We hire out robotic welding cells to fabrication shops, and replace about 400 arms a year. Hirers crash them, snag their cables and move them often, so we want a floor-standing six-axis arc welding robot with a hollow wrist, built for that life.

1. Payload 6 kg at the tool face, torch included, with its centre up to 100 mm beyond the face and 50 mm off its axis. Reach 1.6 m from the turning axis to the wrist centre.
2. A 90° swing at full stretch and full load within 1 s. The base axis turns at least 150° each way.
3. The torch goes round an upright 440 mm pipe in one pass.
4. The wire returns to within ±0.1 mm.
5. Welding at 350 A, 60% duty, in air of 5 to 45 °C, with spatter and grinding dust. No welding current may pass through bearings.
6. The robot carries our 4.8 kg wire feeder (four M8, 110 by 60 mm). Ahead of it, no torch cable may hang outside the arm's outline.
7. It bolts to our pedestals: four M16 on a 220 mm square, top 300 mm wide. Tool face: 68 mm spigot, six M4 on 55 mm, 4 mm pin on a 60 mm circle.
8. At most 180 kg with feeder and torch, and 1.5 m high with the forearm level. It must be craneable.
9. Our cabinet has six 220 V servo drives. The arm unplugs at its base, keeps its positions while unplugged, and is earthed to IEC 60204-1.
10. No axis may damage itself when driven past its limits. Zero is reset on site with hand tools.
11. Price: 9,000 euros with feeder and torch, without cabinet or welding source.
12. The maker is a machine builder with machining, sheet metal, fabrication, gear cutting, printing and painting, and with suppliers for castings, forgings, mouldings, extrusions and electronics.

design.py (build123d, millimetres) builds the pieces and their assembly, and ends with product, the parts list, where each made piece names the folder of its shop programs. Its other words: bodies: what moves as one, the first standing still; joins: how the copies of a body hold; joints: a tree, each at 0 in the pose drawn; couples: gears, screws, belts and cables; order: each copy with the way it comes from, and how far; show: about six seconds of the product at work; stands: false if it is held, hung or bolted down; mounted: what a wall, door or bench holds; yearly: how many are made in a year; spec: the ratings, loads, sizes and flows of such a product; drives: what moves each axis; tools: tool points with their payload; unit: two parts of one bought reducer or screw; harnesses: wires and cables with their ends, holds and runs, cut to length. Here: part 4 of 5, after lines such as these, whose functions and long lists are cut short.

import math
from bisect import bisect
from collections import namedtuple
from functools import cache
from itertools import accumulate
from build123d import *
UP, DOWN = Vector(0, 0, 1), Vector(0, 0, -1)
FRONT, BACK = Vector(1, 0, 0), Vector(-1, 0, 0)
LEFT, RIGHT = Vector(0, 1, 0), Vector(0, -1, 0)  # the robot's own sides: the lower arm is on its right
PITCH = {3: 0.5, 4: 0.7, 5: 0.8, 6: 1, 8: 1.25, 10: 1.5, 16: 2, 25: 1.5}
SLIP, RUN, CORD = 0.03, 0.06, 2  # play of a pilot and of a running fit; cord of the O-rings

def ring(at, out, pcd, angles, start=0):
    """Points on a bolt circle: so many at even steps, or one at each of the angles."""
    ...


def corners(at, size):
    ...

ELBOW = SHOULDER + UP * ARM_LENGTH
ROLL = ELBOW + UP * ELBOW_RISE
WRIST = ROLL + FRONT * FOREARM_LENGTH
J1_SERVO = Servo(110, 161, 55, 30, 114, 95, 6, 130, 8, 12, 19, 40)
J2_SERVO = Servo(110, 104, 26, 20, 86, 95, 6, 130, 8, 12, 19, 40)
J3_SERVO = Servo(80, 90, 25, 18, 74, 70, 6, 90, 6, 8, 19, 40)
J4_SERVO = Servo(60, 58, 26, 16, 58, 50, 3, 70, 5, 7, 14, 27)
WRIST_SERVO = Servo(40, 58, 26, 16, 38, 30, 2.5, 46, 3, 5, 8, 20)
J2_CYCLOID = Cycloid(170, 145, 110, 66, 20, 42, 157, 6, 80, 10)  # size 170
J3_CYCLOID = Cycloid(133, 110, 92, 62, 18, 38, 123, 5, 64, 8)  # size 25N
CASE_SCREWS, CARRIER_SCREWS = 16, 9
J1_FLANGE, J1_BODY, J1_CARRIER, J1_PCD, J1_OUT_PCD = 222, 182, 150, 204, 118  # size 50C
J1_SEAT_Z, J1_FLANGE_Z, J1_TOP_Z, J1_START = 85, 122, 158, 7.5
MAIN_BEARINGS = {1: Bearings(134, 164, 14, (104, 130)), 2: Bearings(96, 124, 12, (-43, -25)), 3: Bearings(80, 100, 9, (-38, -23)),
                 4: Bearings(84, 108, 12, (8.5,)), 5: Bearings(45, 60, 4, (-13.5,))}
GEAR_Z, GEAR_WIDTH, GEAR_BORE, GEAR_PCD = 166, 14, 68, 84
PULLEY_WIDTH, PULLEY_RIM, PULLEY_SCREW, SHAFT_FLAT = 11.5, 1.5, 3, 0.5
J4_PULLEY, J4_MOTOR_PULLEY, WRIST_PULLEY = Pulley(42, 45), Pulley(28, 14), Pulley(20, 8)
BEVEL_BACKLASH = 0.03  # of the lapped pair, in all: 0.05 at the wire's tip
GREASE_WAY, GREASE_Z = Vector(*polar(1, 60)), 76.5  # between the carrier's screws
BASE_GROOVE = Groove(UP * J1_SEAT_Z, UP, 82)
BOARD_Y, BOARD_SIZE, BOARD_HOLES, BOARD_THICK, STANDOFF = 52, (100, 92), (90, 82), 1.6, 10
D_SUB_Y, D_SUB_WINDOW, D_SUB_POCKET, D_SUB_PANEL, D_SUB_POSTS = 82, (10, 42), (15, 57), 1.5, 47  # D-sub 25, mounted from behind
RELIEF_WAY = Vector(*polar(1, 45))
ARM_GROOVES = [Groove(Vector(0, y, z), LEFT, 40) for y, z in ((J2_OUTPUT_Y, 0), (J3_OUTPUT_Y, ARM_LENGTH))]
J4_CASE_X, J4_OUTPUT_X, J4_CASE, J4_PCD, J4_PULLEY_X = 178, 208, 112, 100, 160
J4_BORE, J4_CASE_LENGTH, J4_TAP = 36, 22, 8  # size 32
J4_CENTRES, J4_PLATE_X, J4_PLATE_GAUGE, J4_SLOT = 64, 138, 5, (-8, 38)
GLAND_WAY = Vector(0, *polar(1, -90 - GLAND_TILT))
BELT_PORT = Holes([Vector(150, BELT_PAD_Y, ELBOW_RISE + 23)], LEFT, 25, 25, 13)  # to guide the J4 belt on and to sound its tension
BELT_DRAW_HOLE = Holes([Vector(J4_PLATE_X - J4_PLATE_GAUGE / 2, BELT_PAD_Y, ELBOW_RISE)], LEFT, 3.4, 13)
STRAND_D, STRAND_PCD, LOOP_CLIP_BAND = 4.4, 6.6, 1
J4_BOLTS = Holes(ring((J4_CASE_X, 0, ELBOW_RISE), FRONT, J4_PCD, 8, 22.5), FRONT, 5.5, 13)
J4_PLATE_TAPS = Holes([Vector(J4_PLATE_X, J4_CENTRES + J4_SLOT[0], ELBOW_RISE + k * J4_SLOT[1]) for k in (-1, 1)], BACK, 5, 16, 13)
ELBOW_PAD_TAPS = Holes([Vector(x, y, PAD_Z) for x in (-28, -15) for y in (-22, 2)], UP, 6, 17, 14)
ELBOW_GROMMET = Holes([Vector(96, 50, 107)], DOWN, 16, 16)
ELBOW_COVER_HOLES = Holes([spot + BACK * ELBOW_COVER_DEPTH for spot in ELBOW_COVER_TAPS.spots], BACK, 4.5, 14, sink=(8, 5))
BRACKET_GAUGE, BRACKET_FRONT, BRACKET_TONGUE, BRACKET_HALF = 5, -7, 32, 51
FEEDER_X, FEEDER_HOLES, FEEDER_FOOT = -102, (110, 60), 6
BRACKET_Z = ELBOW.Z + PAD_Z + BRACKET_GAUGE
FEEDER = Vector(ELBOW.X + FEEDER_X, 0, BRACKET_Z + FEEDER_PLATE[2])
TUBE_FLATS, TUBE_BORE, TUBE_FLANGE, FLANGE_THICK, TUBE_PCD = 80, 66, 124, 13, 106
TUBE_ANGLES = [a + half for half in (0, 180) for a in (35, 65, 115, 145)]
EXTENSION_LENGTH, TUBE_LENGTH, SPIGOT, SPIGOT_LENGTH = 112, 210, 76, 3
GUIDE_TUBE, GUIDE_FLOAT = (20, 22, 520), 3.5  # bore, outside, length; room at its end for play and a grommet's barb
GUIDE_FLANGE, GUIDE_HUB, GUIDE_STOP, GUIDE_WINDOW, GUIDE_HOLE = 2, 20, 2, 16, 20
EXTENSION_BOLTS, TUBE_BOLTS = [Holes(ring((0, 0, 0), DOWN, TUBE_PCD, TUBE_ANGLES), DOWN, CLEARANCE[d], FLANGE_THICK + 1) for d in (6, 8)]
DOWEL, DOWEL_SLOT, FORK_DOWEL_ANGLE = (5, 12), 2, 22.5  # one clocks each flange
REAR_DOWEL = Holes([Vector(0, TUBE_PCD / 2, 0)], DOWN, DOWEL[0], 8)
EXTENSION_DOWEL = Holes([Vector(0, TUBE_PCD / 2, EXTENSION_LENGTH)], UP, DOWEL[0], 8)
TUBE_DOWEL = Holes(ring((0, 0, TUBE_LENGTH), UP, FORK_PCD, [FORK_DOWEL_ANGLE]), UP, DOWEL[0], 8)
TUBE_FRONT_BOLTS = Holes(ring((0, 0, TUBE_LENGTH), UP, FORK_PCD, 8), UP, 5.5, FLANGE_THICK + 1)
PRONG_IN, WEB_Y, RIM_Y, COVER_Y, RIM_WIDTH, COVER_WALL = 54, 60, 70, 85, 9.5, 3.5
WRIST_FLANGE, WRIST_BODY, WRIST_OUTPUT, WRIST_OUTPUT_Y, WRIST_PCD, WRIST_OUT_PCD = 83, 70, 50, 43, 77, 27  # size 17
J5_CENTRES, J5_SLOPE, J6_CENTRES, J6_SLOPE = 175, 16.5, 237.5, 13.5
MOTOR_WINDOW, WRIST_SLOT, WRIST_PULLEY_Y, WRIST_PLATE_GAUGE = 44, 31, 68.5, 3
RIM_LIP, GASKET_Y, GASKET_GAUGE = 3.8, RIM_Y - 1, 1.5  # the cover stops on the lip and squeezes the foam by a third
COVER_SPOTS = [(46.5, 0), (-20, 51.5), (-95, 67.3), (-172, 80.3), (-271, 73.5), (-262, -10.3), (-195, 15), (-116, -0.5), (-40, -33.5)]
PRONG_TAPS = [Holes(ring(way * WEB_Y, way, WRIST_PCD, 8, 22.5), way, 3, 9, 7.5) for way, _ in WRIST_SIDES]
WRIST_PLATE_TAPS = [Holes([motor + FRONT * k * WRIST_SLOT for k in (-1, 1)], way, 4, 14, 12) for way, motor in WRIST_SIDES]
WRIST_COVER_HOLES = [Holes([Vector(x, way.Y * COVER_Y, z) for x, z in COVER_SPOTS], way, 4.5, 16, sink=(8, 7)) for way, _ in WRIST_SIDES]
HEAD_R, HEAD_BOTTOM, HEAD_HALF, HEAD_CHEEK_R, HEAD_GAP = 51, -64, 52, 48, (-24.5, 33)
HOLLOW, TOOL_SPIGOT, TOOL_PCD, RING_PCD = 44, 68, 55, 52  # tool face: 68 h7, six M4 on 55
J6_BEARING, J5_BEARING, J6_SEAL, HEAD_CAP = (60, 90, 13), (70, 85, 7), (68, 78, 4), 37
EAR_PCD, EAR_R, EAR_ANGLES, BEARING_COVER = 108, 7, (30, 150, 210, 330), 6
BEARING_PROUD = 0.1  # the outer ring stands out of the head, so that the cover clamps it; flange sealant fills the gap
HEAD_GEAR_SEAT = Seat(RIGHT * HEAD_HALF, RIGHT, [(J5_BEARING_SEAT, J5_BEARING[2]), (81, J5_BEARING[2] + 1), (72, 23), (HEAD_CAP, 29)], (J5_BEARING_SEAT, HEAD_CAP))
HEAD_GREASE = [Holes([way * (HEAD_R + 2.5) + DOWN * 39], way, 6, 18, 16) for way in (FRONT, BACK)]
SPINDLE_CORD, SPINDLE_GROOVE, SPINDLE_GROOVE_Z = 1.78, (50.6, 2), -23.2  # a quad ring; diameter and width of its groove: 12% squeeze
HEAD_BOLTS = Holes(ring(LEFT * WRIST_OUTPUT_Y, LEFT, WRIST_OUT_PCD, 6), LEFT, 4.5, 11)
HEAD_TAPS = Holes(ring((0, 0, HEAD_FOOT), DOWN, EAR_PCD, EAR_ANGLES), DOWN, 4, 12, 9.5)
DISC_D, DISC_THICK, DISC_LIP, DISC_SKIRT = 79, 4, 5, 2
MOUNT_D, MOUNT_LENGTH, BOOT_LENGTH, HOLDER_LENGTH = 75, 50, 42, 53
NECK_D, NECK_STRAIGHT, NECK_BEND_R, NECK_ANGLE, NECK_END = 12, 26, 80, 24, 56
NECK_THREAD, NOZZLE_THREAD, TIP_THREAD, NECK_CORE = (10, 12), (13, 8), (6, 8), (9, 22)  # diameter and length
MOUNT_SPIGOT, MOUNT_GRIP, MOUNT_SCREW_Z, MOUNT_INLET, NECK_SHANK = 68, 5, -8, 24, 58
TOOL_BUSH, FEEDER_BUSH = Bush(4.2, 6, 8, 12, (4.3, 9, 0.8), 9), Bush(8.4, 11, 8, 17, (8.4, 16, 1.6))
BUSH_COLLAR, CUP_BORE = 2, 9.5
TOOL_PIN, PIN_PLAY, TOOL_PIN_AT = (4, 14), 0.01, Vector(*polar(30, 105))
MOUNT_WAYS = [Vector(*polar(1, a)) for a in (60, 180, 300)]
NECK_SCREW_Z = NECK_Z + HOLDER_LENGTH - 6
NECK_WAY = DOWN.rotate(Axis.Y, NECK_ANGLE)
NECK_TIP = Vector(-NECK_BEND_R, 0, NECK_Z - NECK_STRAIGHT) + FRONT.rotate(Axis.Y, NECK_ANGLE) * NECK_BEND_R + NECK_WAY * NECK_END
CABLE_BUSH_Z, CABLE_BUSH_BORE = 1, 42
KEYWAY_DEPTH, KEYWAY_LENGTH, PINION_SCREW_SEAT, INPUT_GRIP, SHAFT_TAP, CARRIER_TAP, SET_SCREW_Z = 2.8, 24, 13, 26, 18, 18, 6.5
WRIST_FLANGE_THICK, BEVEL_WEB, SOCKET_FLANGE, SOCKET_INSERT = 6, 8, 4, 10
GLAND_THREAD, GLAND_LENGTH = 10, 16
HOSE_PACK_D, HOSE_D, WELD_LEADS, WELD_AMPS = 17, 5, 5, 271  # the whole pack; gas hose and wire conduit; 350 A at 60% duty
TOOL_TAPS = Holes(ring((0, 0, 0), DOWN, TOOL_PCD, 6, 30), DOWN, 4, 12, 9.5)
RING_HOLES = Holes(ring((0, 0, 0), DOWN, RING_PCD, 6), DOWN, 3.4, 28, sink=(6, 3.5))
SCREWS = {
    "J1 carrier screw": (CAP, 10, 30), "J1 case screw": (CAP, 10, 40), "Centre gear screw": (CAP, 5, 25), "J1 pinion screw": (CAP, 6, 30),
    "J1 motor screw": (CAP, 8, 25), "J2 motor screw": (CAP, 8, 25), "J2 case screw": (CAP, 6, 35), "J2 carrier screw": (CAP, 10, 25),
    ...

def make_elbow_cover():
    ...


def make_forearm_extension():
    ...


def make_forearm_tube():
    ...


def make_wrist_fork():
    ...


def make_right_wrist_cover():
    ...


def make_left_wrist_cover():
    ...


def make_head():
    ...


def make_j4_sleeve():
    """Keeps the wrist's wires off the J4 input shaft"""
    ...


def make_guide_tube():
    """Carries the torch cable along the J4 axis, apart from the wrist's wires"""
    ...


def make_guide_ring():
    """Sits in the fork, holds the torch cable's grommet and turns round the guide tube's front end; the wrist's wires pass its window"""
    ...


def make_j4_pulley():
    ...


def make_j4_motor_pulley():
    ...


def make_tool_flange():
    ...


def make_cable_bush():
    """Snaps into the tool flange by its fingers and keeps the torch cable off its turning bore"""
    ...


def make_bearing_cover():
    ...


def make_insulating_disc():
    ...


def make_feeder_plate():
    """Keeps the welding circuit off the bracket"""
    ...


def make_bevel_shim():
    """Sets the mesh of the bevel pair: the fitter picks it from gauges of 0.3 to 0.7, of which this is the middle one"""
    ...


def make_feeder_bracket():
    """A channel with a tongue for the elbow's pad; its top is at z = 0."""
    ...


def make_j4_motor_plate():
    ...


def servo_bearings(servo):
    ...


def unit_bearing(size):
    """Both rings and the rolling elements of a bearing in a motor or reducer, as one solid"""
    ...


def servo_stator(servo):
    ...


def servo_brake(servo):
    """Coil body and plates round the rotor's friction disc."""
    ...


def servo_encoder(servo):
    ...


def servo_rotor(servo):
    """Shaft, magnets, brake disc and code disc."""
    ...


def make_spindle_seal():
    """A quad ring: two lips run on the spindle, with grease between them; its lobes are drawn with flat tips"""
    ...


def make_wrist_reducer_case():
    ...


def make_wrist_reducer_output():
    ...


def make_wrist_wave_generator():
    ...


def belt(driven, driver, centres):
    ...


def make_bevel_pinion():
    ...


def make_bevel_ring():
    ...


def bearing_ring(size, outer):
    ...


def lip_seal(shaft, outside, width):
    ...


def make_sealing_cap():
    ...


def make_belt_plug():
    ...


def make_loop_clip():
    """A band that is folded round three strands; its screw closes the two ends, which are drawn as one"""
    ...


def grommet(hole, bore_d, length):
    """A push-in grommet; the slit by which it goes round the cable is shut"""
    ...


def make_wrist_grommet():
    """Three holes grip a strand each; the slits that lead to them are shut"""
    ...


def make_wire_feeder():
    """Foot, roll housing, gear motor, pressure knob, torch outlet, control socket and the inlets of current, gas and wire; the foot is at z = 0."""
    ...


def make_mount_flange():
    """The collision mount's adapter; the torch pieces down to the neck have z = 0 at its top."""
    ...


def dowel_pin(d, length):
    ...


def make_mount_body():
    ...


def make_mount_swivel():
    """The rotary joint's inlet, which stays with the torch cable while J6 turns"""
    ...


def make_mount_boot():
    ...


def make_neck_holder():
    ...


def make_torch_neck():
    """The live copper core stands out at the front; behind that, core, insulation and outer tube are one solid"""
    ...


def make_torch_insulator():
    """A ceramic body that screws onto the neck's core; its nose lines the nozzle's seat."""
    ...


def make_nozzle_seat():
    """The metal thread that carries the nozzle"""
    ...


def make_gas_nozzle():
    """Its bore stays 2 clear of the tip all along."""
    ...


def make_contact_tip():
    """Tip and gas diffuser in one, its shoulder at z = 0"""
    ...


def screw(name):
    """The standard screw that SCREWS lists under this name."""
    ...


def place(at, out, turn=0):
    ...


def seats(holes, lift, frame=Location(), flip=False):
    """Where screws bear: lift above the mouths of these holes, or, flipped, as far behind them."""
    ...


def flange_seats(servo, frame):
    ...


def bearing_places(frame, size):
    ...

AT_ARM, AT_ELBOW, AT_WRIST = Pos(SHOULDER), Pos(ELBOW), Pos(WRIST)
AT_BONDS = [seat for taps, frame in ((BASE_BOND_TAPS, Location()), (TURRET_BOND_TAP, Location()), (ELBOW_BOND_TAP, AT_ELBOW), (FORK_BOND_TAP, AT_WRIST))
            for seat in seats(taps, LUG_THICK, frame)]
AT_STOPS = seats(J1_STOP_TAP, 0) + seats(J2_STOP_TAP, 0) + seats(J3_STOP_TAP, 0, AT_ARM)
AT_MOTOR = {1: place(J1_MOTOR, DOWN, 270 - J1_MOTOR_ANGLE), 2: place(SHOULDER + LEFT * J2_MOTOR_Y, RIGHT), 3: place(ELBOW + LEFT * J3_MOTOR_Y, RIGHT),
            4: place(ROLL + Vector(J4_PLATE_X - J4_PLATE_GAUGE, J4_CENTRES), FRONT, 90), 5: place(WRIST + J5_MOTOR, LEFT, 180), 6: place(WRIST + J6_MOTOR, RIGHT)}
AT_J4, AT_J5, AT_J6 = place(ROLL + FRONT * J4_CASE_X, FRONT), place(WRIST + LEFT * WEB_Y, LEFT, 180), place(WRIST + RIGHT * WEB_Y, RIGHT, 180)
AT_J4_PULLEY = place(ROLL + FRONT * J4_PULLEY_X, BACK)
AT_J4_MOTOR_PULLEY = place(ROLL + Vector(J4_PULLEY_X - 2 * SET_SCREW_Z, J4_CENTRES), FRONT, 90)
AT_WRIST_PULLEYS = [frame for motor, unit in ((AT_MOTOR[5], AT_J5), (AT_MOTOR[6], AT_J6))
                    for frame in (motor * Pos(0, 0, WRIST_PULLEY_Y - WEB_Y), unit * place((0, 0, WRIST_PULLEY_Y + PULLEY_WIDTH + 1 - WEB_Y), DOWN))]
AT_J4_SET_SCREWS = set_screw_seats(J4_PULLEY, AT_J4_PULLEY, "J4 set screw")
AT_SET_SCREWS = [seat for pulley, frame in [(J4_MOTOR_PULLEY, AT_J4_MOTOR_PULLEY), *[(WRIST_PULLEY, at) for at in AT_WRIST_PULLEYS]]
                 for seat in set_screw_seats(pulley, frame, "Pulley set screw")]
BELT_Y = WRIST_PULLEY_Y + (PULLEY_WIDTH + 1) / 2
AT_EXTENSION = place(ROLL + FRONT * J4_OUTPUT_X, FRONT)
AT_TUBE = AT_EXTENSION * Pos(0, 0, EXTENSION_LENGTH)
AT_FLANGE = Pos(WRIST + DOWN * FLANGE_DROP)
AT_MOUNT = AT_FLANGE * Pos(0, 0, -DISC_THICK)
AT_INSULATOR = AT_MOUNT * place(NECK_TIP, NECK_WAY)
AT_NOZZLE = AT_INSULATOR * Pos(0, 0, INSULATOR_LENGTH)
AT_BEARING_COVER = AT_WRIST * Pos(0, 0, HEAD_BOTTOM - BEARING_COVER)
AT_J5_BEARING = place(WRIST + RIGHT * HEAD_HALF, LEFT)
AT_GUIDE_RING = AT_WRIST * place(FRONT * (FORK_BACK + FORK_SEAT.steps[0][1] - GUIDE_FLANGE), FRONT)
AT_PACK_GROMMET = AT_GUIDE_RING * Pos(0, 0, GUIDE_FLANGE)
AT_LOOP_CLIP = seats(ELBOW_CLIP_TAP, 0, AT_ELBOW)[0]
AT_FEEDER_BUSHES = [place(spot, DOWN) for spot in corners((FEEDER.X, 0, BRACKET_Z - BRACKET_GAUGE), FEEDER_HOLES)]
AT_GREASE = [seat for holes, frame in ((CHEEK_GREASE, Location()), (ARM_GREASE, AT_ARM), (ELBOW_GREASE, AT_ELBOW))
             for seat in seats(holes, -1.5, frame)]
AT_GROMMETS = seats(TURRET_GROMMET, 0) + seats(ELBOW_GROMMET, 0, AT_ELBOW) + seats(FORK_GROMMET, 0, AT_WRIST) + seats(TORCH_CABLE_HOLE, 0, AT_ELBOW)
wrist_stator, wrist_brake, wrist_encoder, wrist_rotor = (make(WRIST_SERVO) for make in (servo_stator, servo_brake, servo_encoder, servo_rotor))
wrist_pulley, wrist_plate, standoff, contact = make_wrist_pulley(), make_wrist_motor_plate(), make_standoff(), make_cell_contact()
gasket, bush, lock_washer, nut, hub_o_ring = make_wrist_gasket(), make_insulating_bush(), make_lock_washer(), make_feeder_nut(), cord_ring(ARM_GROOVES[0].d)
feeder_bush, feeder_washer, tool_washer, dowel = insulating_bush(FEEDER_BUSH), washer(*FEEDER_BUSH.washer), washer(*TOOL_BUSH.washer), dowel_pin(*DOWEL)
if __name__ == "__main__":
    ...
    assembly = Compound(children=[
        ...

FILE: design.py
        *[at * screw("J4 case screw") for at in seats(J4_BOLTS, 10, AT_ELBOW, True)],  # J4 case screw
        AT_J4_PULLEY * make_j4_pulley(),  # J4 pulley-1
        *[at * screw("J4 set screw") for at in AT_J4_SET_SCREWS],  # J4 set screw
        place(ROLL + FRONT * (J4_PULLEY_X - SET_SCREW_Z), FRONT) * belt(J4_PULLEY, J4_MOTOR_PULLEY, J4_CENTRES),  # J4 belt-1
        AT_MOTOR[4] * servo_stator(J4_SERVO),  # J4 stator-1
        AT_MOTOR[4] * servo_brake(J4_SERVO),  # J4 brake-1
        AT_MOTOR[4] * servo_encoder(J4_SERVO),  # J4 encoder-1
        AT_MOTOR[4] * servo_rotor(J4_SERVO),  # J4 rotor-1
        *[at * unit_bearing(servo_bearings(J4_SERVO)) for at in bearing_places(AT_MOTOR[4], servo_bearings(J4_SERVO))],  # J4 motor bearing
        AT_MOTOR[4] * Rot(0, 0, -90) * make_j4_motor_plate(),  # J4 motor plate-1
        *[at * screw("J4 motor screw") for at in flange_seats(J4_SERVO, AT_MOTOR[4])],  # J4 motor screw
        *[at * screw("J4 plate screw") for at in seats(J4_PLATE_TAPS, J4_PLATE_GAUGE, AT_ELBOW)],  # J4 plate screw
        seats(BELT_DRAW_HOLE, 0, AT_ELBOW)[0] * screw("Belt draw screw"),  # Belt draw screw-1
        seats(BELT_PORT, 0, AT_ELBOW)[0] * make_belt_plug(),  # Belt plug-1
        AT_LOOP_CLIP * make_loop_clip(),  # Loop clip-1
        AT_LOOP_CLIP * Pos(0, 0, 2 * LOOP_CLIP_BAND) * screw("Loop clip screw"),  # Loop clip screw-1
        AT_J4_MOTOR_PULLEY * make_j4_motor_pulley(),  # J4 motor pulley-1
        AT_ELBOW * make_elbow_cover(),  # Elbow cover-1
        *[at * screw("Elbow cover screw") for at in seats(ELBOW_COVER_HOLES, -ELBOW_COVER_HOLES.sink[1], AT_ELBOW)],  # Elbow cover screw
        AT_GROMMETS[1] * grommet(ELBOW_GROMMET.d, 9, 6),  # Grommet-1
        AT_GROMMETS[2] * make_wrist_grommet(),  # Wrist grommet-1
        AT_GROMMETS[3] * grommet(25, GUIDE_TUBE[1] - 0.5, 4),  # Torch cable grommet-1

        AT_GUIDE_RING * Pos(0, 0, -GUIDE_STOP - GUIDE_FLOAT - GUIDE_TUBE[2]) * make_guide_tube(),  # Guide tube-1
        Pos(ELBOW.X, 0, BRACKET_Z) * make_feeder_bracket(),  # Feeder bracket-1
        *[at * screw("Bracket screw") for at in seats(ELBOW_PAD_TAPS, BRACKET_GAUGE, AT_ELBOW)],  # Bracket screw
        Pos(FEEDER.X, 0, BRACKET_Z) * make_feeder_plate(),  # Feeder plate-1
        Pos(FEEDER) * make_wire_feeder(),  # Wire feeder-1
        *[Pos(spot) * screw("Feeder screw") for spot in corners(FEEDER + UP * FEEDER_FOOT, FEEDER_HOLES)],  # Feeder screw
        *[at * feeder_bush for at in AT_FEEDER_BUSHES],  # Feeder bush
        *[at * Pos(0, 0, BUSH_COLLAR) * feeder_washer for at in AT_FEEDER_BUSHES],  # Feeder washer
        *[at * Pos(0, 0, BUSH_COLLAR + FEEDER_BUSH.washer[2]) * nut for at in AT_FEEDER_BUSHES],  # Feeder nut

        AT_EXTENSION * place((0, 0, -SPIGOT_LENGTH), DOWN) * make_j4_sleeve(),  # J4 sleeve-1
        AT_EXTENSION * make_forearm_extension(),  # Forearm extension-1
        *[at * screw("Extension screw") for at in seats(EXTENSION_BOLTS, FLANGE_THICK, AT_EXTENSION, True)],  # Extension screw
        *[seats(hole, -DOWEL[1] / 2, at)[0] * dowel for hole, at in ((REAR_DOWEL, AT_EXTENSION), (EXTENSION_DOWEL, AT_EXTENSION), (TUBE_DOWEL, AT_TUBE))],  # Forearm dowel
        AT_TUBE * make_forearm_tube(),  # Forearm tube-1
        *[at * screw("Tube screw") for at in seats(TUBE_BOLTS, FLANGE_THICK, AT_TUBE, True)],  # Tube screw
        AT_WRIST * make_wrist_fork(),  # Wrist fork-1
        AT_GUIDE_RING * make_guide_ring(),  # Guide ring-1
        AT_PACK_GROMMET * grommet(GUIDE_HOLE, HOSE_PACK_D - 0.5, GUIDE_FLANGE + GUIDE_STOP),  # Hose pack grommet-1
        *[at * screw("Fork screw") for at in seats(TUBE_FRONT_BOLTS, FLANGE_THICK, AT_TUBE, True)],  # Fork screw
        AT_J5 * make_wrist_reducer_case(),  # J5 reducer case-1
        AT_J5 * make_wrist_reducer_output(),  # J5 reducer output-1
        AT_J5 * make_wrist_wave_generator(),  # J5 wave generator-1
        bearing_places(AT_J5, MAIN_BEARINGS[5])[0] * unit_bearing(MAIN_BEARINGS[5]),  # J5 main bearing-1
        *[at * screw("J5 case screw") for at in seats(PRONG_TAPS[0], WRIST_FLANGE_THICK, AT_WRIST)],  # J5 case screw
        AT_J6 * make_wrist_reducer_case(),  # J6 reducer case-1
        AT_J6 * make_wrist_reducer_output(),  # J6 reducer output-1
        AT_J6 * make_wrist_wave_generator(),  # J6 wave generator-1
        bearing_places(AT_J6, MAIN_BEARINGS[5])[0] * unit_bearing(MAIN_BEARINGS[5]),  # J6 main bearing-1
        *[at * screw("J6 case screw") for at in seats(PRONG_TAPS[1], WRIST_FLANGE_THICK, AT_WRIST)],  # J6 case screw
        AT_MOTOR[5] * wrist_stator,  # Wrist stator-1
        AT_MOTOR[6] * wrist_stator,  # Wrist stator-2
        *[AT_MOTOR[n] * wrist_brake for n in (5, 6)],  # Wrist brake
        *[AT_MOTOR[n] * wrist_encoder for n in (5, 6)],  # Wrist encoder
        *[AT_MOTOR[n] * wrist_rotor for n in (5, 6)],  # Wrist rotor
        *[at * unit_bearing(servo_bearings(WRIST_SERVO)) for n in (5, 6) for at in bearing_places(AT_MOTOR[n], servo_bearings(WRIST_SERVO))],  # Wrist motor bearing
        *[AT_MOTOR[n] * wrist_plate for n in (5, 6)],  # Wrist motor plate
        *[at * screw("J5 motor screw") for at in flange_seats(WRIST_SERVO, AT_MOTOR[5])],  # J5 motor screw
        *[at * screw("J6 motor screw") for at in flange_seats(WRIST_SERVO, AT_MOTOR[6])],  # J6 motor screw
        *[at * screw("J5 plate screw") for at in seats(WRIST_PLATE_TAPS[0], WRIST_PLATE_GAUGE, AT_WRIST)],  # J5 plate screw
        *[at * screw("J6 plate screw") for at in seats(WRIST_PLATE_TAPS[1], WRIST_PLATE_GAUGE, AT_WRIST)],  # J6 plate screw
        *[at * wrist_pulley for at in AT_WRIST_PULLEYS],  # Wrist pulley
        *[at * screw("Pulley set screw") for at in AT_SET_SCREWS],  # Pulley set screw
        place(WRIST + LEFT * BELT_Y, RIGHT, 180 - J5_SLOPE) * belt(WRIST_PULLEY, WRIST_PULLEY, J5_CENTRES),  # J5 belt-1
        place(WRIST + RIGHT * BELT_Y, RIGHT, 180 - J6_SLOPE) * belt(WRIST_PULLEY, WRIST_PULLEY, J6_CENTRES),  # J6 belt-1
        *[place(WRIST + LEFT * y, RIGHT) * gasket for y in (GASKET_Y + GASKET_GAUGE, -GASKET_Y)],  # Wrist gasket
        AT_WRIST * make_left_wrist_cover(),  # Left wrist cover-1
        *[at * screw("Left cover screw") for at in seats(WRIST_COVER_HOLES[0], -WRIST_COVER_HOLES[0].sink[1], AT_WRIST)],  # Left cover screw
        AT_WRIST * make_right_wrist_cover(),  # Right wrist cover-1
        *[at * screw("Right cover screw") for at in seats(WRIST_COVER_HOLES[1], -WRIST_COVER_HOLES[1].sink[1], AT_WRIST)],  # Right cover screw

        AT_WRIST * make_head(),  # Head-1
        *[at * screw("Head screw") for at in seats(HEAD_BOLTS, BEVEL_WEB, AT_WRIST, True)],  # Head screw
        AT_J5_BEARING * bearing_ring(J5_BEARING, False),  # J5 bearing inner ring-1
        AT_J5_BEARING * bearing_ring(J5_BEARING, True),  # J5 bearing outer ring-1
        place(WRIST + RIGHT * WRIST_OUTPUT_Y, LEFT) * make_bevel_shim(),  # Bevel shim-1
        place(WRIST, LEFT) * make_bevel_pinion(),  # Bevel pinion-1
        *[at * screw("Bevel pinion screw") for at in seats(HEAD_BOLTS, BEVEL_WEB, AT_WRIST * Rot(0, 0, 180), True)],  # Bevel pinion screw
        place(WRIST + RIGHT * (HEAD_HALF - HEAD_GEAR_SEAT.steps[2][1]), LEFT) * make_sealing_cap(),  # Sealing cap-1
        AT_WRIST * Pos(0, 0, SPINDLE_GROOVE_Z) * make_spindle_seal(),  # Spindle seal-1
        *[at * screw("Wrist grease plug") for holes in HEAD_GREASE for at in seats(holes, -0.5, AT_WRIST)],  # Wrist grease plug
        AT_WRIST * make_bevel_ring(),  # Bevel ring-1
        AT_WRIST * Pos(0, 0, HEAD_BOTTOM) * bearing_ring(J6_BEARING, False),  # J6 bearing inner ring-1
        AT_WRIST * Pos(0, 0, HEAD_BOTTOM) * bearing_ring(J6_BEARING, True),  # J6 bearing outer ring-1
        AT_FLANGE * make_tool_flange(),  # Tool flange-1
        AT_FLANGE * Pos(0, 0, CABLE_BUSH_Z) * make_cable_bush(),  # Cable bush-1
        *[at * screw("Bevel ring screw") for at in seats(RING_HOLES, -RING_HOLES.sink[1], AT_FLANGE)],  # Bevel ring screw
        AT_BEARING_COVER * make_bearing_cover(),  # Bearing cover-1
        AT_BEARING_COVER * lip_seal(*J6_SEAL),  # J6 lip seal-1
        *[at * screw("Bearing cover screw") for at in seats(HEAD_TAPS, BEARING_COVER + BEARING_PROUD, AT_WRIST)],  # Bearing cover screw
        AT_MOUNT * Pos(TOOL_PIN_AT + DOWN * 4) * dowel_pin(TOOL_PIN[0] - PIN_PLAY, TOOL_PIN[1]),  # Tool dowel-1
        AT_MOUNT * make_insulating_disc(),  # Insulating disc-1
        AT_MOUNT * make_mount_flange(),  # Mount flange-1
        *[at * bush for at in seats(TOOL_TAPS, DISC_THICK + MOUNT_GRIP, AT_FLANGE)],  # Insulating bush
        *[at * tool_washer for at in seats(TOOL_TAPS, DISC_THICK + MOUNT_GRIP + BUSH_COLLAR, AT_FLANGE)],  # Tool washer
        *[at * screw("Tool screw") for at in seats(TOOL_TAPS, DISC_THICK + MOUNT_GRIP + BUSH_COLLAR + TOOL_BUSH.washer[2], AT_FLANGE)],  # Tool screw
        AT_MOUNT * make_mount_body(),  # Mount body-1
        *[AT_MOUNT * place(way * (MOUNT_D / 2 - 1.5) + UP * MOUNT_SCREW_Z, way) * screw("Mount screw") for way in MOUNT_WAYS],  # Mount screw
        AT_MOUNT * make_mount_swivel(),  # Mount swivel-1
        AT_MOUNT * make_mount_boot(),  # Mount boot-1
        AT_MOUNT * make_neck_holder(),  # Neck holder-1
        AT_MOUNT * make_torch_neck(),  # Torch neck-1
        *[AT_MOUNT * place(way * (NECK_D / 2 - flat + SCREWS["Neck screw"][2]) + UP * NECK_SCREW_Z, way) * screw("Neck screw") for way, flat in ((FRONT, SHAFT_FLAT), (RIGHT, 0))],  # Neck screw
        AT_INSULATOR * make_torch_insulator(),  # Torch insulator-1
        AT_NOZZLE * make_nozzle_seat(),  # Nozzle seat-1
        AT_NOZZLE * make_gas_nozzle(),  # Gas nozzle-1
        AT_INSULATOR * Pos(0, 0, NECK_CORE[1]) * make_contact_tip(),  # Contact tip-1
    ])


# ======== The product

RED, BLACK = "#c22c3e paint", "#2b2b2d paint"
GREY_IRON, DUCTILE, CAST_ALUMINIUM, ALUMINIUM, SHEET = "cast iron", "ductile iron", "aluminium A356", "aluminium 6061-T6", "mild steel S235"
GEAR_STEEL = "case-hardening steel 16MnCr5"


def xyz(vector):
    return [round(v, 3) + 0.0 for v in Vector(vector)]


def point(frame, at):
    return xyz((frame * Pos(at)).position)


def direction(frame, way=UP):
    return xyz((frame * Pos(way)).position - frame.position)


def copies(name, count):
    return [f"{name}-{k + 1}" for k in range(count)]


def made(name, material, finish):
    return {name: {"folder": name.lower().replace(" ", "_"), "material": material, "finish": finish}}


def bought(name, grams, finish="steel", material="steel", threads=()):
    return {"bought": name, "grams": grams, "finish": finish, "material": material, **({"threads": list(threads)} if threads else {})}


def thread(d, start, end, male=False, pitch=None):
    return {"male": male, "d": d, "pitch": pitch or PITCH[d], "from": xyz(start), "to": xyz(end)}


def tapped(pcd, angles, d, z, depth, first=0):
    return [thread(d, spot, spot + UP * depth) for spot in ring((0, 0, z), UP, pcd, angles, first)]


def servo_pieces(prefix, servo, rating, brake, grams, bearing_grams):
    seal = "shaft oil seal, " if servo.side > 60 else ""  # the shafts of J1 to J3 end in their reducers' grease
    name = f"AC servo motor {rating}, 220 V, {servo.side} flange, with {seal}24 V brake of {brake} N m and absolute encoder"
    tap = [thread(6, UP * servo.shaft_l, UP * (servo.shaft_l - SHAFT_TAP))] if servo.side > 60 else ()
    return {f"{prefix} stator": bought(name, round(0.59 * grams), BLACK), f"{prefix} motor bearing": bought(name, bearing_grams),
            f"{prefix} rotor": bought(name, round(0.22 * grams), threads=tap),
            f"{prefix} brake": bought(name, round(0.15 * grams), BLACK), f"{prefix} encoder": bought(name, round(0.03 * grams), BLACK, "aluminium")}


def motor(n, *parts):
    """The named parts of a motor, or all that stand still."""
    bearings = copies(f"J{n} motor bearing", 2) if n < 5 else copies("Wrist motor bearing", 2 * (n - 4))[-2:]
    return [f"J{n} {part}-1" if n < 5 else f"Wrist {part}-{n - 4}" for part in parts] or motor(n, "stator", "brake", "encoder") + bearings


def strain_wave(n):
    return [f"J{n} {part}-1" for part in ("reducer case", "reducer output", "wave generator", "main bearing")]


def put(names, way=None, travel=40):
    return {"put": [names] if isinstance(names, str) else names, **({"from": xyz(way), "travel": travel} if way is not None else {})}


def fasten(name, count, way):
    return put(copies(name, count), way, SCREWS[name][2] + 2)


def between_flanges(name, holes, way):
    """Screws that come in from the side before they go home: first the upper ones, then the lower."""
    rows = [[f"{name}-{k + 1}" for k, spot in enumerate(holes.spots) if (spot.Y > -1) == (side == UP)] for side in (UP, DOWN)]
    return [{"put": row, "path": [xyz(way * (SCREWS[name][2] + 2)), xyz(side * 80)]} for row, side in zip(rows, (UP, DOWN))]


def hinge(name, on, moves, at, axis, span=None):
    return {"name": name, "type": "hinge", "on": on, "moves": moves, "at": xyz(at), "axis": xyz(axis), **({"range": span} if span else {})}


def stop(n):
    return [put(f"{name}-{n}", direction(AT_STOPS[n - 1]), 22) for name in ("Stop screw", "Stop buffer")]


def bond(n):
    return [put(name, direction(AT_BONDS[n - 1]), 20) for name in (f"Lock washer-{n + 2}", f"Bond screw-{n}")]


def geared_motor(n, seal, gear, end_screw):
    way = direction(AT_MOTOR[n])
    return [{"group": f"J{n} motor", "steps": [put(motor(n) + motor(n, "rotor")), put(seal, way, 50), put(gear, way, 50), put(end_screw, way, 90)]},
            put(f"@J{n} motor", -Vector(way), 120), fasten(f"J{n} motor screw", 4, -Vector(way))]


def set_screws(pair):
    return copies("Pulley set screw", 2 * pair)[-2:]


def tighten(names, places):
    return [put(name, direction(at), 16) for name, at in zip(names, places)]


def belt_motor(n, plate, pulley, pair):
    way = direction(AT_MOTOR[n])
    return {"group": f"J{n} motor", "steps": [put(motor(n) + motor(n, "rotor")), put(plate, way), fasten(f"J{n} motor screw", 4, -Vector(way)),
                                              put(pulley, way), *tighten(set_screws(pair), AT_SET_SCREWS[2 * pair - 2:])]}


def wrist_drive(n, way):
    k = 2 * (n - 4)
    return [put(f"@J{n} motor", way, 130), fasten(f"J{n} plate screw", 2, way),
            put(f"J{n} belt-1", way), put(f"Wrist pulley-{k}", way), *tighten(set_screws(k + 1), AT_SET_SCREWS[2 * k:])]


J1_UNIT = "hollow cycloidal reducer size 50C, ratio 32.54, 490 N m, with main bearings"
J2_UNIT = "cycloidal reducer size 170, ratio 125, 495 N m, with main bearings"
J3_UNIT = "cycloidal reducer size 25N, ratio 108, 245 N m, with main bearings"
J4_UNIT = "flat hollow strain wave reducer size 32, bore 36, ratio 50, 53 N m, with crossed roller bearing of 15 kN, 25 kN static"
J5_UNIT = "strain wave reducer size 17, ratio 80, 22 N m, with crossed roller bearing"
J6_UNIT = "strain wave reducer size 17, ratio 50, 16 N m, with crossed roller bearing"
PINION_UNIT = "ball bearing 6007-2RS C3, 35x62x14, 16 kN"
INSULATOR_UNIT = "MIG nozzle insulator M10, of glazed alumina, with a cemented brass nozzle seat M13x1"
MOUNT_UNIT = "torch collision mount with trip switch and rotary cable joint"
HOLDER_UNIT = "holder for one size C, with contacts and lead"
NECK_MOUTH = NECK_TIP + NECK_WAY * NECK_CORE[1]
WRIST_OUTPUT_TAPS = tapped(WRIST_OUT_PCD, 6, 4, WRIST_OUTPUT_Y - WEB_Y, 7.5)

PIECES = {
    **made("Base", GREY_IRON, RED), **made("Turret", DUCTILE, RED), **made("Lower arm", DUCTILE, RED),
    **made("Elbow", CAST_ALUMINIUM, RED), **made("Elbow cover", CAST_ALUMINIUM, RED),
    **made("Forearm extension", CAST_ALUMINIUM, RED), **made("Forearm tube", CAST_ALUMINIUM, RED),
    **made("Wrist fork", CAST_ALUMINIUM, RED), **made("Head", CAST_ALUMINIUM, RED),
    **made("Left wrist cover", CAST_ALUMINIUM, RED), **made("Right wrist cover", CAST_ALUMINIUM, RED),
    **made("Connector plate", SHEET, RED), **made("Turret cover", SHEET, RED), **made("Hub cap", SHEET, RED),
    **made("Conduit guard", SHEET, RED), **made("Feeder bracket", SHEET, BLACK), **made("Battery hatch", SHEET, RED),
    **made("Wrist gasket", "foam", "black rubber"), **made("Bevel shim", "stainless steel 304", "stainless steel"),
    **made("J4 motor plate", SHEET, "zinc steel"), **made("Wrist motor plate", SHEET, "zinc steel"),
    **made("Centre gear", GEAR_STEEL, "steel"), **made("J1 pinion", GEAR_STEEL, "steel"),
    **made("J1 sleeve", "steel C45", "blackened steel"), **made("Tool flange", "steel C45", "blackened steel"),
    **made("J4 pulley", ALUMINIUM, "aluminium"), **made("J4 motor pulley", ALUMINIUM, "aluminium"), **made("Wrist pulley", ALUMINIUM, "aluminium"),
    **made("Bearing cover", ALUMINIUM, "aluminium"), **made("J4 sleeve", "acetal (POM)", "black plastic"),
    **made("Cable bush", "acetal (POM)", "black plastic"), **made("Insulating disc", "phenolic laminate", "black plastic"), **made("Encoder board", "FR4", "green"),
    **made("Feeder plate", "phenolic laminate", "black plastic"), **made("Insulating bush", "phenolic laminate", "black plastic"),
    **made("J1 liner", "acetal (POM)", "black plastic"), **made("Loop floor", "acetal (POM)", "black plastic"),
    **made("Guide tube", "acetal (POM)", "black plastic"), **made("Guide ring", "acetal (POM)", "black plastic"),
    **servo_pieces("J1", J1_SERVO, "1.5 kW 4.8 N m medium inertia", 8, 8200, 42), **servo_pieces("J2", J2_SERVO, "1.5 kW 4.8 N m compact", 8, 6300, 42),
    **servo_pieces("J3", J3_SERVO, "750 W 2.4 N m", 3.2, 3200, 30), **servo_pieces("J4", J4_SERVO, "200 W 0.64 N m", 1.3, 1300, 14),
    **servo_pieces("Wrist", WRIST_SERVO, "100 W 0.32 N m", 0.32, 620, 4),
    **{f"J{n} main bearing": bought(unit, grams) for n, unit, grams in (
        (1, J1_UNIT, 500), (2, J2_UNIT, 300), (3, J3_UNIT, 140), (4, J4_UNIT, 300), (5, J5_UNIT, 30), (6, J6_UNIT, 30))},
    "J1 reducer case": bought(J1_UNIT, 5400),
    "J1 reducer carrier": bought(J1_UNIT, 6700, threads=tapped(J1_OUT_PCD, CARRIER_SCREWS, 10, J1_SEAT_Z, CARRIER_TAP)),
    "J1 reducer input": bought(J1_UNIT, 1500, threads=tapped(GEAR_PCD, 6, 5, GEAR_Z, -13)),
    "J2 reducer case": bought(J2_UNIT, 3100, RED), "J2 input gear": bought(J2_UNIT, 280),
    "J2 reducer carrier": bought(J2_UNIT, 3900, threads=tapped(J2_CYCLOID.out_pcd, CARRIER_SCREWS, 10, 0, -CARRIER_TAP)),
    "J3 reducer case": bought(J3_UNIT, 1200, RED), "J3 input gear": bought(J3_UNIT, 350),
    "J3 reducer carrier": bought(J3_UNIT, 2320, "blackened steel", threads=tapped(J3_CYCLOID.out_pcd, CARRIER_SCREWS, 8, 0, -CARRIER_TAP)),
    "J4 reducer case": bought(J4_UNIT, 640, threads=tapped(J4_PCD, 8, 5, 0, J4_TAP, 22.5)), "J4 wave generator": bought(J4_UNIT, 550),
    "J4 reducer output": bought(J4_UNIT, 760, RED, threads=tapped(TUBE_PCD, TUBE_ANGLES, 6, J4_OUTPUT_X - J4_CASE_X, -J4_TAP)),
    "J5 reducer case": bought(J5_UNIT, 300), "J5 reducer output": bought(J5_UNIT, 140, threads=WRIST_OUTPUT_TAPS), "J5 wave generator": bought(J5_UNIT, 70),
    "J6 reducer case": bought(J6_UNIT, 300), "J6 reducer output": bought(J6_UNIT, 140, threads=WRIST_OUTPUT_TAPS), "J6 wave generator": bought(J6_UNIT, 70),
    "Bevel pinion": bought(f"bevel gear module 1.5, 44 teeth, hardened, ground and lapped with its mate to {BEVEL_BACKLASH} backlash", 200),
    "Bevel ring": bought(f"bevel gear module 1.5, 50 teeth, hardened, ground and lapped with its mate to {BEVEL_BACKLASH} backlash", 320,
                         threads=tapped(RING_PCD, 6, 3, HEAD_BOTTOM + J6_BEARING[2], 9)),
    "J4 belt": bought("toothed belt HTD 305-5M-9", 11, "black rubber", "rubber CR"),
    "J5 belt": bought("toothed belt HTD 450-5M-9", 16, "black rubber", "rubber CR"),
    "J6 belt": bought("toothed belt HTD 575-5M-9", 21, "black rubber", "rubber CR"),
    "Pinion bearing inner ring": bought(PINION_UNIT, 70), "Pinion bearing outer ring": bought(PINION_UNIT, 85),
    "Pinion circlip": bought("circlip DIN 471 35x1.5", 4, "blackened steel", "spring steel"),
    "J5 bearing inner ring": bought("thin-section ball bearing 70x85x7, sealed", 35), "J5 bearing outer ring": bought("thin-section ball bearing 70x85x7, sealed", 35),
    "J6 bearing inner ring": bought("crossed roller bearing RB6013, 60x90x13", 140), "J6 bearing outer ring": bought("crossed roller bearing RB6013, 60x90x13", 160),
    "J1 lip seal": bought("lip seal 55x70x8", 22, "black rubber", "rubber NBR"), "J6 lip seal": bought("lip seal 68x78x4", 7, "black rubber", "rubber NBR"),
    "J1 wiper": bought("axial lip seal 234x242x4", 20, "black rubber", "rubber NBR"),
    "Sealing cap": bought("end cap seal 37x4", 5, "black rubber", "rubber NBR"),
    **{name: bought(f"NBR O-ring {seat - 4} x {CORD}", 2, "black rubber", "rubber NBR") for name, seat in (
        ("J1 O-ring", J1_BODY), ("J2 O-ring", J2_CYCLOID.body), ("J3 O-ring", J3_CYCLOID.body), ("Motor O-ring", J1_SERVO.pilot), ("J3 motor O-ring", J3_SERVO.pilot))},
    **{name: bought(f"NBR O-ring {inside:g} x {cord}", 1, "black rubber", "rubber NBR") for name, inside, cord in (
        ("Base O-ring", BASE_GROOVE.d - CORD, CORD), ("Hub O-ring", ARM_GROOVES[0].d - CORD, CORD))},
    "Spindle seal": bought(f"rotary quad ring seal 47.35 x {SPINDLE_CORD}", 1, "black rubber", "rubber FKM"),
    "Stop buffer": bought("polyurethane buffer cap 36x19 for an M16 head", 15, "#a82434 plastic", "TPU"),
    "Conduit gland": bought("conduit gland M25x1.5 for 21 conduit", 9, "black plastic", "PA6", [thread(25, (0, 0, 0), DOWN * GLAND_THREAD, True)]),
    "Relief valve": bought("grease relief valve M8", 10, "blackened steel", threads=[thread(8, (0, 0, 0), DOWN * 8, True)]),
    "Belt plug": bought("blanking plug M25x1.5", 6, "black plastic", "PA6", [thread(25, (0, 0, 0), DOWN * GLAND_THREAD, True)]),
    "Conduit clip": bought("conduit saddle clip 21, two holes", 5, "black plastic", "PA6"), "Harness clip": bought("cable saddle clip 17, two holes", 5, "black plastic", "PA6"),
    "Loop clip": bought("three-way cable P-clip 3 x 4.4 for M4", 1, "black plastic", "PA6"),
    "Wrist grommet": bought("slit grommet 16, three holes 4.4", 2, "black rubber", "rubber EPDM"),
    "Turret grommet": bought("slit grommet 22 x 10", 3, "black rubber", "rubber EPDM"), "Grommet": bought("slit grommet 16 x 9", 2, "black rubber", "rubber EPDM"),
    "Torch cable grommet": bought("grommet 25 x 21.5", 3, "black rubber", "rubber EPDM"),
    "Hose pack grommet": bought("grommet 20 x 16.5", 1.5, "black rubber", "silicone"),
    "Power socket": bought("heavy-duty panel socket size 10B, 42 pins and earth, 10 A 250 V", 180, "grey paint", "aluminium"),
    "Encoder socket": bought("sealed D-sub 25 plug for boards, upright, with tapped flange", 14, threads=tapped(D_SUB_POSTS, 2, 3, STANDOFF - D_SUB_PANEL, -6, 90)),
    "Jack screw": bought("D-sub jack screw M3x6", 0.8, "nickel", threads=[thread(3, (0, 0, 0), DOWN * 6, True)]),
    "Cell": bought("primary lithium cell ER26500, size C, 3.6 V 8.5 Ah", 53, "green plastic"), "Cell holder": bought(HOLDER_UNIT, 14, "black plastic", "PP"),
    "Cell contact": {**bought(HOLDER_UNIT, 0.3, "nickel", "spring steel"), "flexible": True},
    "Lock washer": bought("serrated lock washer DIN 6798 A4.3", 0.3), "Feeder nut": {"bought": "ISO4032 M8", "finish": "blackened steel"},
    "Feeder bush": bought("insulating collar bush for M8, 11 x 8, collar 17 x 2", 1.1, "black plastic", "PPS-GF40"),
    "Tool washer": {"bought": "ISO7089 M4"}, "Feeder washer": {"bought": "ISO7089 M8", "finish": "blackened steel"},
    "Forearm dowel": {"bought": f"ISO2338 {DOWEL[0]}x{DOWEL[1]}"}, "Tool dowel": bought("insulating zirconia dowel pin 4 g6 x 14", 1, "white", "ceramic"),
    "Standoff": {"bought": f"STANDOFF M3x{STANDOFF}"},
    "Wire feeder": bought("robot wire feeder, four rolls, 24 V 40 W, with gas valve, 350 A current stud, gas nipple and wire conduit coupling", 4800, BLACK, "aluminium"),
    "Mount flange": bought("torch mount adapter flange, six holes on 55", 61, "aluminium", "aluminium",
                           [thread(4, way * MOUNT_SPIGOT / 2 + UP * MOUNT_SCREW_Z, way * 26 + UP * MOUNT_SCREW_Z) for way in MOUNT_WAYS]),
    "Mount body": bought(MOUNT_UNIT, 480, "#737376 paint", "aluminium"), "Mount boot": bought(MOUNT_UNIT, 45, "black rubber", "rubber CR"),
    "Neck holder": bought(MOUNT_UNIT, 380, "stainless steel", "stainless steel 304",
                          [thread(4, way * 17 + UP * NECK_SCREW_Z, way * NECK_D / 2 + UP * NECK_SCREW_Z) for way in (FRONT, RIGHT)]),
    "Mount swivel": bought(MOUNT_UNIT, 45, "brass", "brass"),
    "Torch neck": bought("MIG torch neck, air cooled, for 0.8 to 1.2 wire", 120, "stainless steel", "stainless steel 304",
                         [thread(NECK_THREAD[0], NECK_TIP, NECK_TIP + NECK_WAY * NECK_THREAD[1], True),
                          thread(TIP_THREAD[0], NECK_MOUTH, NECK_MOUTH - NECK_WAY * (TIP_THREAD[1] + 2))]),
    "Torch insulator": bought(INSULATOR_UNIT, 13, "#12a9c6 paint", "ceramic", [thread(NECK_THREAD[0], (0, 0, 0), UP * (NECK_THREAD[1] + 3))]),
    "Nozzle seat": bought(INSULATOR_UNIT, 3, "brass", "brass", [thread(NOZZLE_THREAD[0], (0, 0, 0), UP * NOZZLE_THREAD[1], True, 1)]),
    "Gas nozzle": bought("MIG gas nozzle M13x1, bore 9.5", 26, "nickel", "copper", [thread(NOZZLE_THREAD[0], (0, 0, 0), UP * (NOZZLE_THREAD[1] + 2), pitch=1)]),
    "Contact tip": bought("MIG contact tip M6 with gas diffuser, 1.2 wire", 14, "copper", "copper", [thread(TIP_THREAD[0], (0, 0, 0), DOWN * TIP_THREAD[1], True)]),
    **{name: {"bought": f"{standard} M{d}x{length}", "finish": RED if name in ("J2 case screw", "J3 case screw", "J3 carrier screw", "Turret cover screw", "Hub cap screw",
            "Guard screw", "Grease plug", "Base grease plug", "Wrist grease plug", "Extension screw", "Tube screw", "Fork screw", "Head screw") else "blackened steel"}
       for name, (standard, d, length) in SCREWS.items()},
}

COVER_WASHERS = copies("Lock washer", 12)[-4:]
BODIES = {
    "base": ["Base-1"],
    "turret": ["Turret-1", "J1 reducer case-1", *copies("J1 main bearing", 2), *copies("J2 main bearing", 2),
               "J1 O-ring-1", "J1 lip seal-1", *copies("J1 case screw", 8), *motor(1), *copies("J1 motor screw", 4),
               *copies("Motor O-ring", 2), "J2 reducer case-1", "J2 O-ring-1", *copies("J2 case screw", CASE_SCREWS), *motor(2), *copies("J2 motor screw", 4),
               "Turret cover-1", *copies("Turret cover screw", 4), "Stop screw-2", "Stop buffer-2", "Relief valve-1", "Grease plug-1", "Conduit gland-1", "Turret grommet-1",
               "Pinion bearing outer ring-1", "Lock washer-6", "Bond screw-4", *COVER_WASHERS],
    "lower arm": ["Lower arm-1", "J2 reducer carrier-1", *copies("J2 carrier screw", CARRIER_SCREWS), "Hub cap-1", *copies("Hub cap screw", 3),
                  "Stop screw-3", "Stop buffer-3", *copies("Hub O-ring", 2), "Grease plug-2", "Grease plug-3",
                  *copies("Conduit clip", 2), *copies("Arm clip screw", 4), "Conduit guard-1", *copies("Guard screw", 4),
                  "J3 reducer carrier-1", *copies("J3 carrier screw", CARRIER_SCREWS)],
    "elbow": ["Elbow-1", "J3 reducer case-1", *copies("J3 main bearing", 2),
              "J3 O-ring-1", *copies("J3 case screw", CASE_SCREWS), *motor(3), "J3 motor O-ring-1", *copies("J3 motor screw", 4),
              "J4 reducer case-1", *copies("J4 case screw", 8), "J4 belt-1", *motor(4), "J4 motor plate-1", *copies("J4 motor screw", 4), *copies("J4 plate screw", 2),
              "Elbow cover-1", *copies("Elbow cover screw", 5), "Grommet-1", "Torch cable grommet-1", "Guide tube-1", "Conduit gland-2", "Grease plug-4",
              "J4 main bearing-1", "Belt draw screw-1", "Belt plug-1", "Loop clip-1", "Loop clip screw-1", "Lock washer-7", "Bond screw-5",
              "Feeder plate-1", *copies("Feeder bush", 4), *copies("Feeder washer", 4),
              "Feeder bracket-1", *copies("Bracket screw", 4), "Wire feeder-1", *copies("Feeder screw", 4), *copies("Feeder nut", 4)],

    "forearm": ["Forearm tube-1", "Forearm extension-1", "J4 reducer output-1", "J5 main bearing-1", "J6 main bearing-1",
                "J4 sleeve-1", *copies("Extension screw", 8), *copies("Tube screw", 8), *copies("Forearm dowel", 3), "Guide ring-1", "Lock washer-8", "Bond screw-6",
                "Hose pack grommet-1", "Wrist fork-1", *copies("Fork screw", 8), "J5 reducer case-1", "J6 reducer case-1", *copies("J5 case screw", 8), *copies("J6 case screw", 8),
                *motor(5), *motor(6), *copies("Wrist motor plate", 2), *copies("J5 motor screw", 4), *copies("J6 motor screw", 4), *copies("J5 plate screw", 2),
                *copies("J6 plate screw", 2), "J5 belt-1", "J6 belt-1", "J5 bearing inner ring-1", "Wrist grommet-1", *copies("Wrist gasket", 2),
                "Left wrist cover-1", "Right wrist cover-1", *copies("Left cover screw", len(COVER_SPOTS)), *copies("Right cover screw", len(COVER_SPOTS))],
    "head": ["Head-1", "J5 reducer output-1", *copies("Head screw", 6), "J5 bearing outer ring-1", "Sealing cap-1", "J6 bearing outer ring-1",
             "Bearing cover-1", "J6 lip seal-1", *copies("Bearing cover screw", 4), "Spindle seal-1", *copies("Wrist grease plug", 2),
             "Mount swivel-1"],  # the mount carries the swivel, and only the torch cable keeps it from turning with J6
    "tool": ["Tool flange-1", "Cable bush-1", "J6 bearing inner ring-1", "Bevel ring-1", *copies("Bevel ring screw", 6), "Insulating disc-1", "Mount flange-1",
             *copies("Tool screw", 6), *copies("Tool washer", 6), "Tool dowel-1",
             *copies("Insulating bush", 6), "Mount body-1", "Mount boot-1", "Neck holder-1", *copies("Mount screw", 3), *copies("Neck screw", 2),
             "Torch neck-1", "Torch insulator-1", "Nozzle seat-1", "Gas nozzle-1", "Contact tip-1"],
    "J1 input": ["J1 reducer input-1", "Centre gear-1", *copies("Centre gear screw", 6)],
    "J1 rotor": ["J1 rotor-1", "J1 pinion-1", "J1 pinion screw-1", "Pinion bearing inner ring-1", "Pinion circlip-1"],
    "J2 rotor": ["J2 rotor-1", "J2 input gear-1", "Input gear screw-1"],
    "J3 rotor": ["J3 rotor-1", "J3 input gear-1", "Input gear screw-2"],
    "J4 input": ["J4 wave generator-1", "J4 pulley-1", *copies("J4 set screw", 2)],
    "J4 rotor": ["J4 rotor-1", "J4 motor pulley-1", *set_screws(1)],
    "J5 rotor": ["Wrist rotor-1", "Wrist pulley-1", *set_screws(2)],
    "J5 input": ["J5 wave generator-1", "Wrist pulley-2", *set_screws(3)],
    "J6 rotor": ["Wrist rotor-2", "Wrist pulley-3", *set_screws(4)],
    "J6 input": ["J6 wave generator-1", "Wrist pulley-4", *set_screws(5)],
    "J6 pinion": ["J6 reducer output-1", "Bevel shim-1", "Bevel pinion-1", *copies("Bevel pinion screw", 6)],
}

# The base stands on an open trestle, so that the J1 screws go in from below.
ORDER = [
    put("Base-1"), put("J1 sleeve-1", UP, 80), put("J1 liner-1", UP, 140), put("Base O-ring-1", UP, 130), *stop(1),
    put(["J1 reducer carrier-1", "J1 reducer case-1", "J1 reducer input-1", *copies("J1 main bearing", 2)], UP, 130), fasten("J1 carrier screw", CARRIER_SCREWS, DOWN),
    put("J1 O-ring-1", UP, 70), put("Centre gear-1", UP, 50), fasten("Centre gear screw", 6, UP),
    {"group": "turret", "steps": [put("Turret-1"), put("J1 lip seal-1", DOWN, 60), put("Conduit gland-1", FRONT, 14), *stop(2)]},
    put("J1 wiper-1", UP, 80), put("@turret", UP, 80), fasten("J1 case screw", 8, DOWN),
    {"group": "J1 pinion", "steps": [put("J1 pinion-1"), put(["Pinion bearing inner ring-1", "Pinion bearing outer ring-1"], UP, 70), put("Pinion circlip-1", UP, 55)]},
    *geared_motor(1, "Motor O-ring-1", "@J1 pinion", "J1 pinion screw-1"),
    {"group": "J2 reducer", "steps": [put(["J2 reducer case-1", "J2 reducer carrier-1", *copies("J2 main bearing", 2)]), put("J2 O-ring-1", LEFT)]},
    put("@J2 reducer", RIGHT, 80), fasten("J2 case screw", CASE_SCREWS, RIGHT),
    *geared_motor(2, "Motor O-ring-2", "J2 input gear-1", "Input gear screw-1"),
    {"group": "lower arm", "steps": [put("Lower arm-1"), put(copies("Hub O-ring", 2), LEFT), *stop(3)]},
    put("@lower arm", RIGHT), fasten("J2 carrier screw", CARRIER_SCREWS, RIGHT),
    {"group": "J3 reducer", "steps": [put(["J3 reducer case-1", "J3 reducer carrier-1", *copies("J3 main bearing", 2)]), put("J3 O-ring-1", LEFT)]},
    {"group": "elbow", "steps": [put("Elbow-1"), put("@J3 reducer", RIGHT, 60), fasten("J3 case screw", CASE_SCREWS, RIGHT), put("Conduit gland-2", GLAND_WAY, 14)]},
    put("@elbow", LEFT), fasten("J3 carrier screw", CARRIER_SCREWS, RIGHT),
    *geared_motor(3, "J3 motor O-ring-1", "J3 input gear-1", "Input gear screw-2"),
    fasten("Base grease plug", 1, GREASE_WAY), put("Relief valve-1", RELIEF_WAY, 12), *[put(f"Grease plug-{k + 1}", direction(at), 12) for k, at in enumerate(AT_GREASE)],
    put("Hub cap-1", RIGHT, 60), fasten("Hub cap screw", 3, RIGHT),
    {"group": "J4 reducer", "steps": [put(strain_wave(4)), put("J4 pulley-1", BACK), *tighten(copies("J4 set screw", 2), AT_J4_SET_SCREWS)]},
    put("@J4 reducer", FRONT, 50), fasten("J4 case screw", 8, BACK), put("J4 belt-1", BACK, 140),
    belt_motor(4, "J4 motor plate-1", "J4 motor pulley-1", 1), put("@J4 motor", BACK, 140),
    {"put": copies("J4 plate screw", 2), "path": [xyz(BACK * 22), xyz(RIGHT * 8), xyz(BACK * 120)]},  # past the motor's sockets
    fasten("Belt draw screw", 1, LEFT), put("Belt plug-1", LEFT, 14), *[step for n in range(1, 6) for step in bond(n)],
    put("J4 sleeve-1", FRONT, 80), put("Turret grommet-1", LEFT), put("Grommet-1", DOWN, 15),
    {"group": "extension", "steps": [put("Forearm extension-1"), put("Forearm dowel-1", BACK), put("Forearm dowel-2", FRONT)]},
    put("@extension", FRONT), *between_flanges("Extension screw", EXTENSION_BOLTS, FRONT),
    {"group": "tube", "steps": [put("Forearm tube-1"), put("Forearm dowel-3", FRONT)]}, put("@tube", FRONT), *between_flanges("Tube screw", TUBE_BOLTS, FRONT),
    {"group": "spindle", "steps": [put("Tool flange-1"), put(["J6 bearing inner ring-1", "J6 bearing outer ring-1"], UP, 50), put("Bevel ring-1", UP),
                                   fasten("Bevel ring screw", 6, DOWN)]},
    {"group": "head", "steps": [put("Head-1"), put("Spindle seal-1", UP, 80), put("@spindle", DOWN, 60), put("Bearing cover-1", DOWN),
                                fasten("Bearing cover screw", 4, DOWN), put("J6 lip seal-1", DOWN),
                                put(["J5 bearing inner ring-1", "J5 bearing outer ring-1"], RIGHT)]},
    {"group": "J6 reducer", "steps": [put(strain_wave(6)), put("Bevel shim-1", LEFT), put("Bevel pinion-1", LEFT), fasten("Bevel pinion screw", 6, LEFT)]},
    belt_motor(5, "Wrist motor plate-1", "Wrist pulley-1", 2), belt_motor(6, "Wrist motor plate-2", "Wrist pulley-3", 4),
    {"group": "guide ring", "steps": [put("Guide ring-1"), put("Hose pack grommet-1", FRONT)]},
    {"group": "wrist", "steps": [
        put("Wrist fork-1"), put("@head", FRONT, 120),
        put(strain_wave(5), LEFT), fasten("J5 case screw", 8, LEFT), fasten("Head screw", 6, RIGHT),
        put("Sealing cap-1", RIGHT, 60), put("@J6 reducer", RIGHT, 50), fasten("J6 case screw", 8, RIGHT), put("Cable bush-1", UP, 80),
        *wrist_drive(5, LEFT), *wrist_drive(6, RIGHT), *bond(6), put("Wrist grommet-1", BACK), put("@guide ring", BACK)]},
    put("@wrist", FRONT), *between_flanges("Fork screw", TUBE_FRONT_BOLTS, BACK), put("Loop clip-1", BACK), fasten("Loop clip screw", 1, BACK),
    *[put(f"Wrist grease plug-{k + 1}", holes.out, 12) for k, holes in enumerate(HEAD_GREASE)],
    {"put": ["Harness clip-1"], "path": [xyz(DOWN * 20), xyz(FRONT * 10), xyz(DOWN * 40)]}, fasten("Base clip screw", 2, DOWN),
    put("Loop floor-1", DOWN), fasten("Loop floor screw", 4, DOWN),
    put(copies("Conduit clip", 2), RIGHT), fasten("Arm clip screw", 4, RIGHT),
    {"group": "board", "steps": [put("Encoder board-1"), put("Encoder socket-1", BACK)]},
    {"group": "connector plate", "steps": [put("Connector plate-1"), put(copies("Standoff", 4), BACK, 15), put("@board", FRONT), put(copies("Jack screw", 2), BACK, 10),
                                           fasten("Board screw", 4, FRONT), put("Power socket-1", BACK), fasten("Socket screw", 4, BACK),
                                           put("Lock washer-1", FRONT), fasten("Earth screw", 1, FRONT)]},
    put("Lock washer-2", BACK, 60), fasten("Base earth screw", 1, BACK), put("@connector plate", BACK), fasten("Connector plate screw", 6, BACK),
    {"group": "hatch", "steps": [put("Battery hatch-1"), put(["Cell holder-1", *copies("Cell contact", 2)], FRONT), fasten("Battery screw", 2, FRONT),
                                 put("Cell-1", FRONT)]},
    put("@hatch", BACK), fasten("Hatch screw", 2, BACK),
    put("Conduit guard-1", RIGHT, 70), put(["Guard screw-1", "Guard screw-2"], FRONT), put(["Guard screw-3", "Guard screw-4"], BACK),
    put("Turret cover-1", RIGHT), put(COVER_WASHERS, RIGHT), fasten("Turret cover screw", 4, RIGHT),
    put("Wrist gasket-1", LEFT), put("Wrist gasket-2", RIGHT),
    put("Left wrist cover-1", LEFT), fasten("Left cover screw", len(COVER_SPOTS), LEFT), put("Right wrist cover-1", RIGHT),
    fasten("Right cover screw", len(COVER_SPOTS), RIGHT),
    put("Elbow cover-1", BACK), fasten("Elbow cover screw", 5, BACK), put("Torch cable grommet-1", BACK), put("Guide tube-1", BACK, GUIDE_TUBE[2]),
    put("Feeder bracket-1", BACK, 60), fasten("Bracket screw", 4, UP), put("Feeder plate-1", UP), put(copies("Feeder bush", 4), DOWN, 10),
    put("Wire feeder-1", UP), fasten("Feeder screw", 4, UP), put(copies("Feeder washer", 4), DOWN, 14), put(copies("Feeder nut", 4), DOWN, 12),
    {"group": "disc", "steps": [put("Insulating disc-1"), put("Tool dowel-1", DOWN)]}, put("@disc", DOWN), put("Mount flange-1", DOWN),
    put(copies("Insulating bush", 6), DOWN), put(copies("Tool washer", 6), DOWN), fasten("Tool screw", 6, DOWN),
    put(["Mount body-1", "Mount swivel-1", "Mount boot-1", "Neck holder-1"], DOWN),
    *[put(f"Mount screw-{k + 1}", way, 12) for k, way in enumerate(MOUNT_WAYS)],
    put("Torch neck-1", DOWN, 70), put("Neck screw-1", FRONT, 15), put("Neck screw-2", RIGHT, 15),
    put(["Torch insulator-1", "Nozzle seat-1"], NECK_WAY), put("Contact tip-1", NECK_WAY), put("Gas nozzle-1", NECK_WAY, 70),
]


# ======== Wiring
# The cabinet, with six servo drives, the 24 V supply, their fuses and the stop button that drops the drives' contactor, plugs into the connector plate.
# 220 V three-phase from each drive, by the power socket: J1 and J2 6 A (18 A peak), J3 3 A (9), J4 1.3 A (4), J5 and J6 1 A (3).
# A peak lasts 0.2 s, and each drive trips when the root mean square passes its motor's rating, so the socket's 10 A contacts carry 6 A at most.
# 24 V, by the power socket: each brake from its drive's brake relay, 0.3 to 0.6 A; feeder motor 1.7 A; gas valve 0.2 A; the collision switch in the stop chain.
# 5 V, 0.7 A, by the D-sub and the encoder board: six encoders, each with an RS-485 pair to its drive. 3.6 V from the battery keeps their turns counted.
# Earth: a wire to each motor; one each to connector plate and base; from the base one each to turret, elbow and fork, each with its own lug and screw.
# The turret's cover is earthed by serrated washers on the bare seats of its four screws.
# The encoders' screens are earthed at the board's four screws.
# Over J1 and J4 wires and cables lie unbound and greased, so that each twists by itself.
# Under the base's deck they make a turn and a quarter round J1, which winds and unwinds like a clock spring and shares the travel with the upright stretch.
# Through J4 they lie side by side round the guide tube, in which the torch cable runs alone.
# Welding lead, gas hose and wire conduit hang from the cell's boom to the feeder's inlets; current, gas and wire go on in the torch cable.

MOTOR_WIRES = {1: (18, 6, 0.6), 2: (18, 6, 0.6), 3: (20, 3, 0.5), 4: (24, 1.3, 0.3), 5: (24, 1, 0.3), 6: (24, 1, 0.3)}  # AWG, amps of motor and brake
FEEDER_WIRES = [("FEED+", "red", 1.7), ("FEED-", "black", 1.7), ("GAS+", "orange", 0.2), ("GAS-", "violet", 0.2), ("TRIP1", "yellow", 0.01), ("TRIP2", "grey", 0.01)]
TORCH_WIRES = [("WELD", "16 mm2", WELD_AMPS / WELD_LEADS)] * WELD_LEADS + [(net, "AWG24", amps) for net, _, amps in FEEDER_WIRES[-2:]]
POWER_PIN_ANGLES, GAS_TAIL = (0, 58, 116, 174, 232, 266, 276, 306), 35  # places round a power pin; how far from it the gas hose leaves the pack
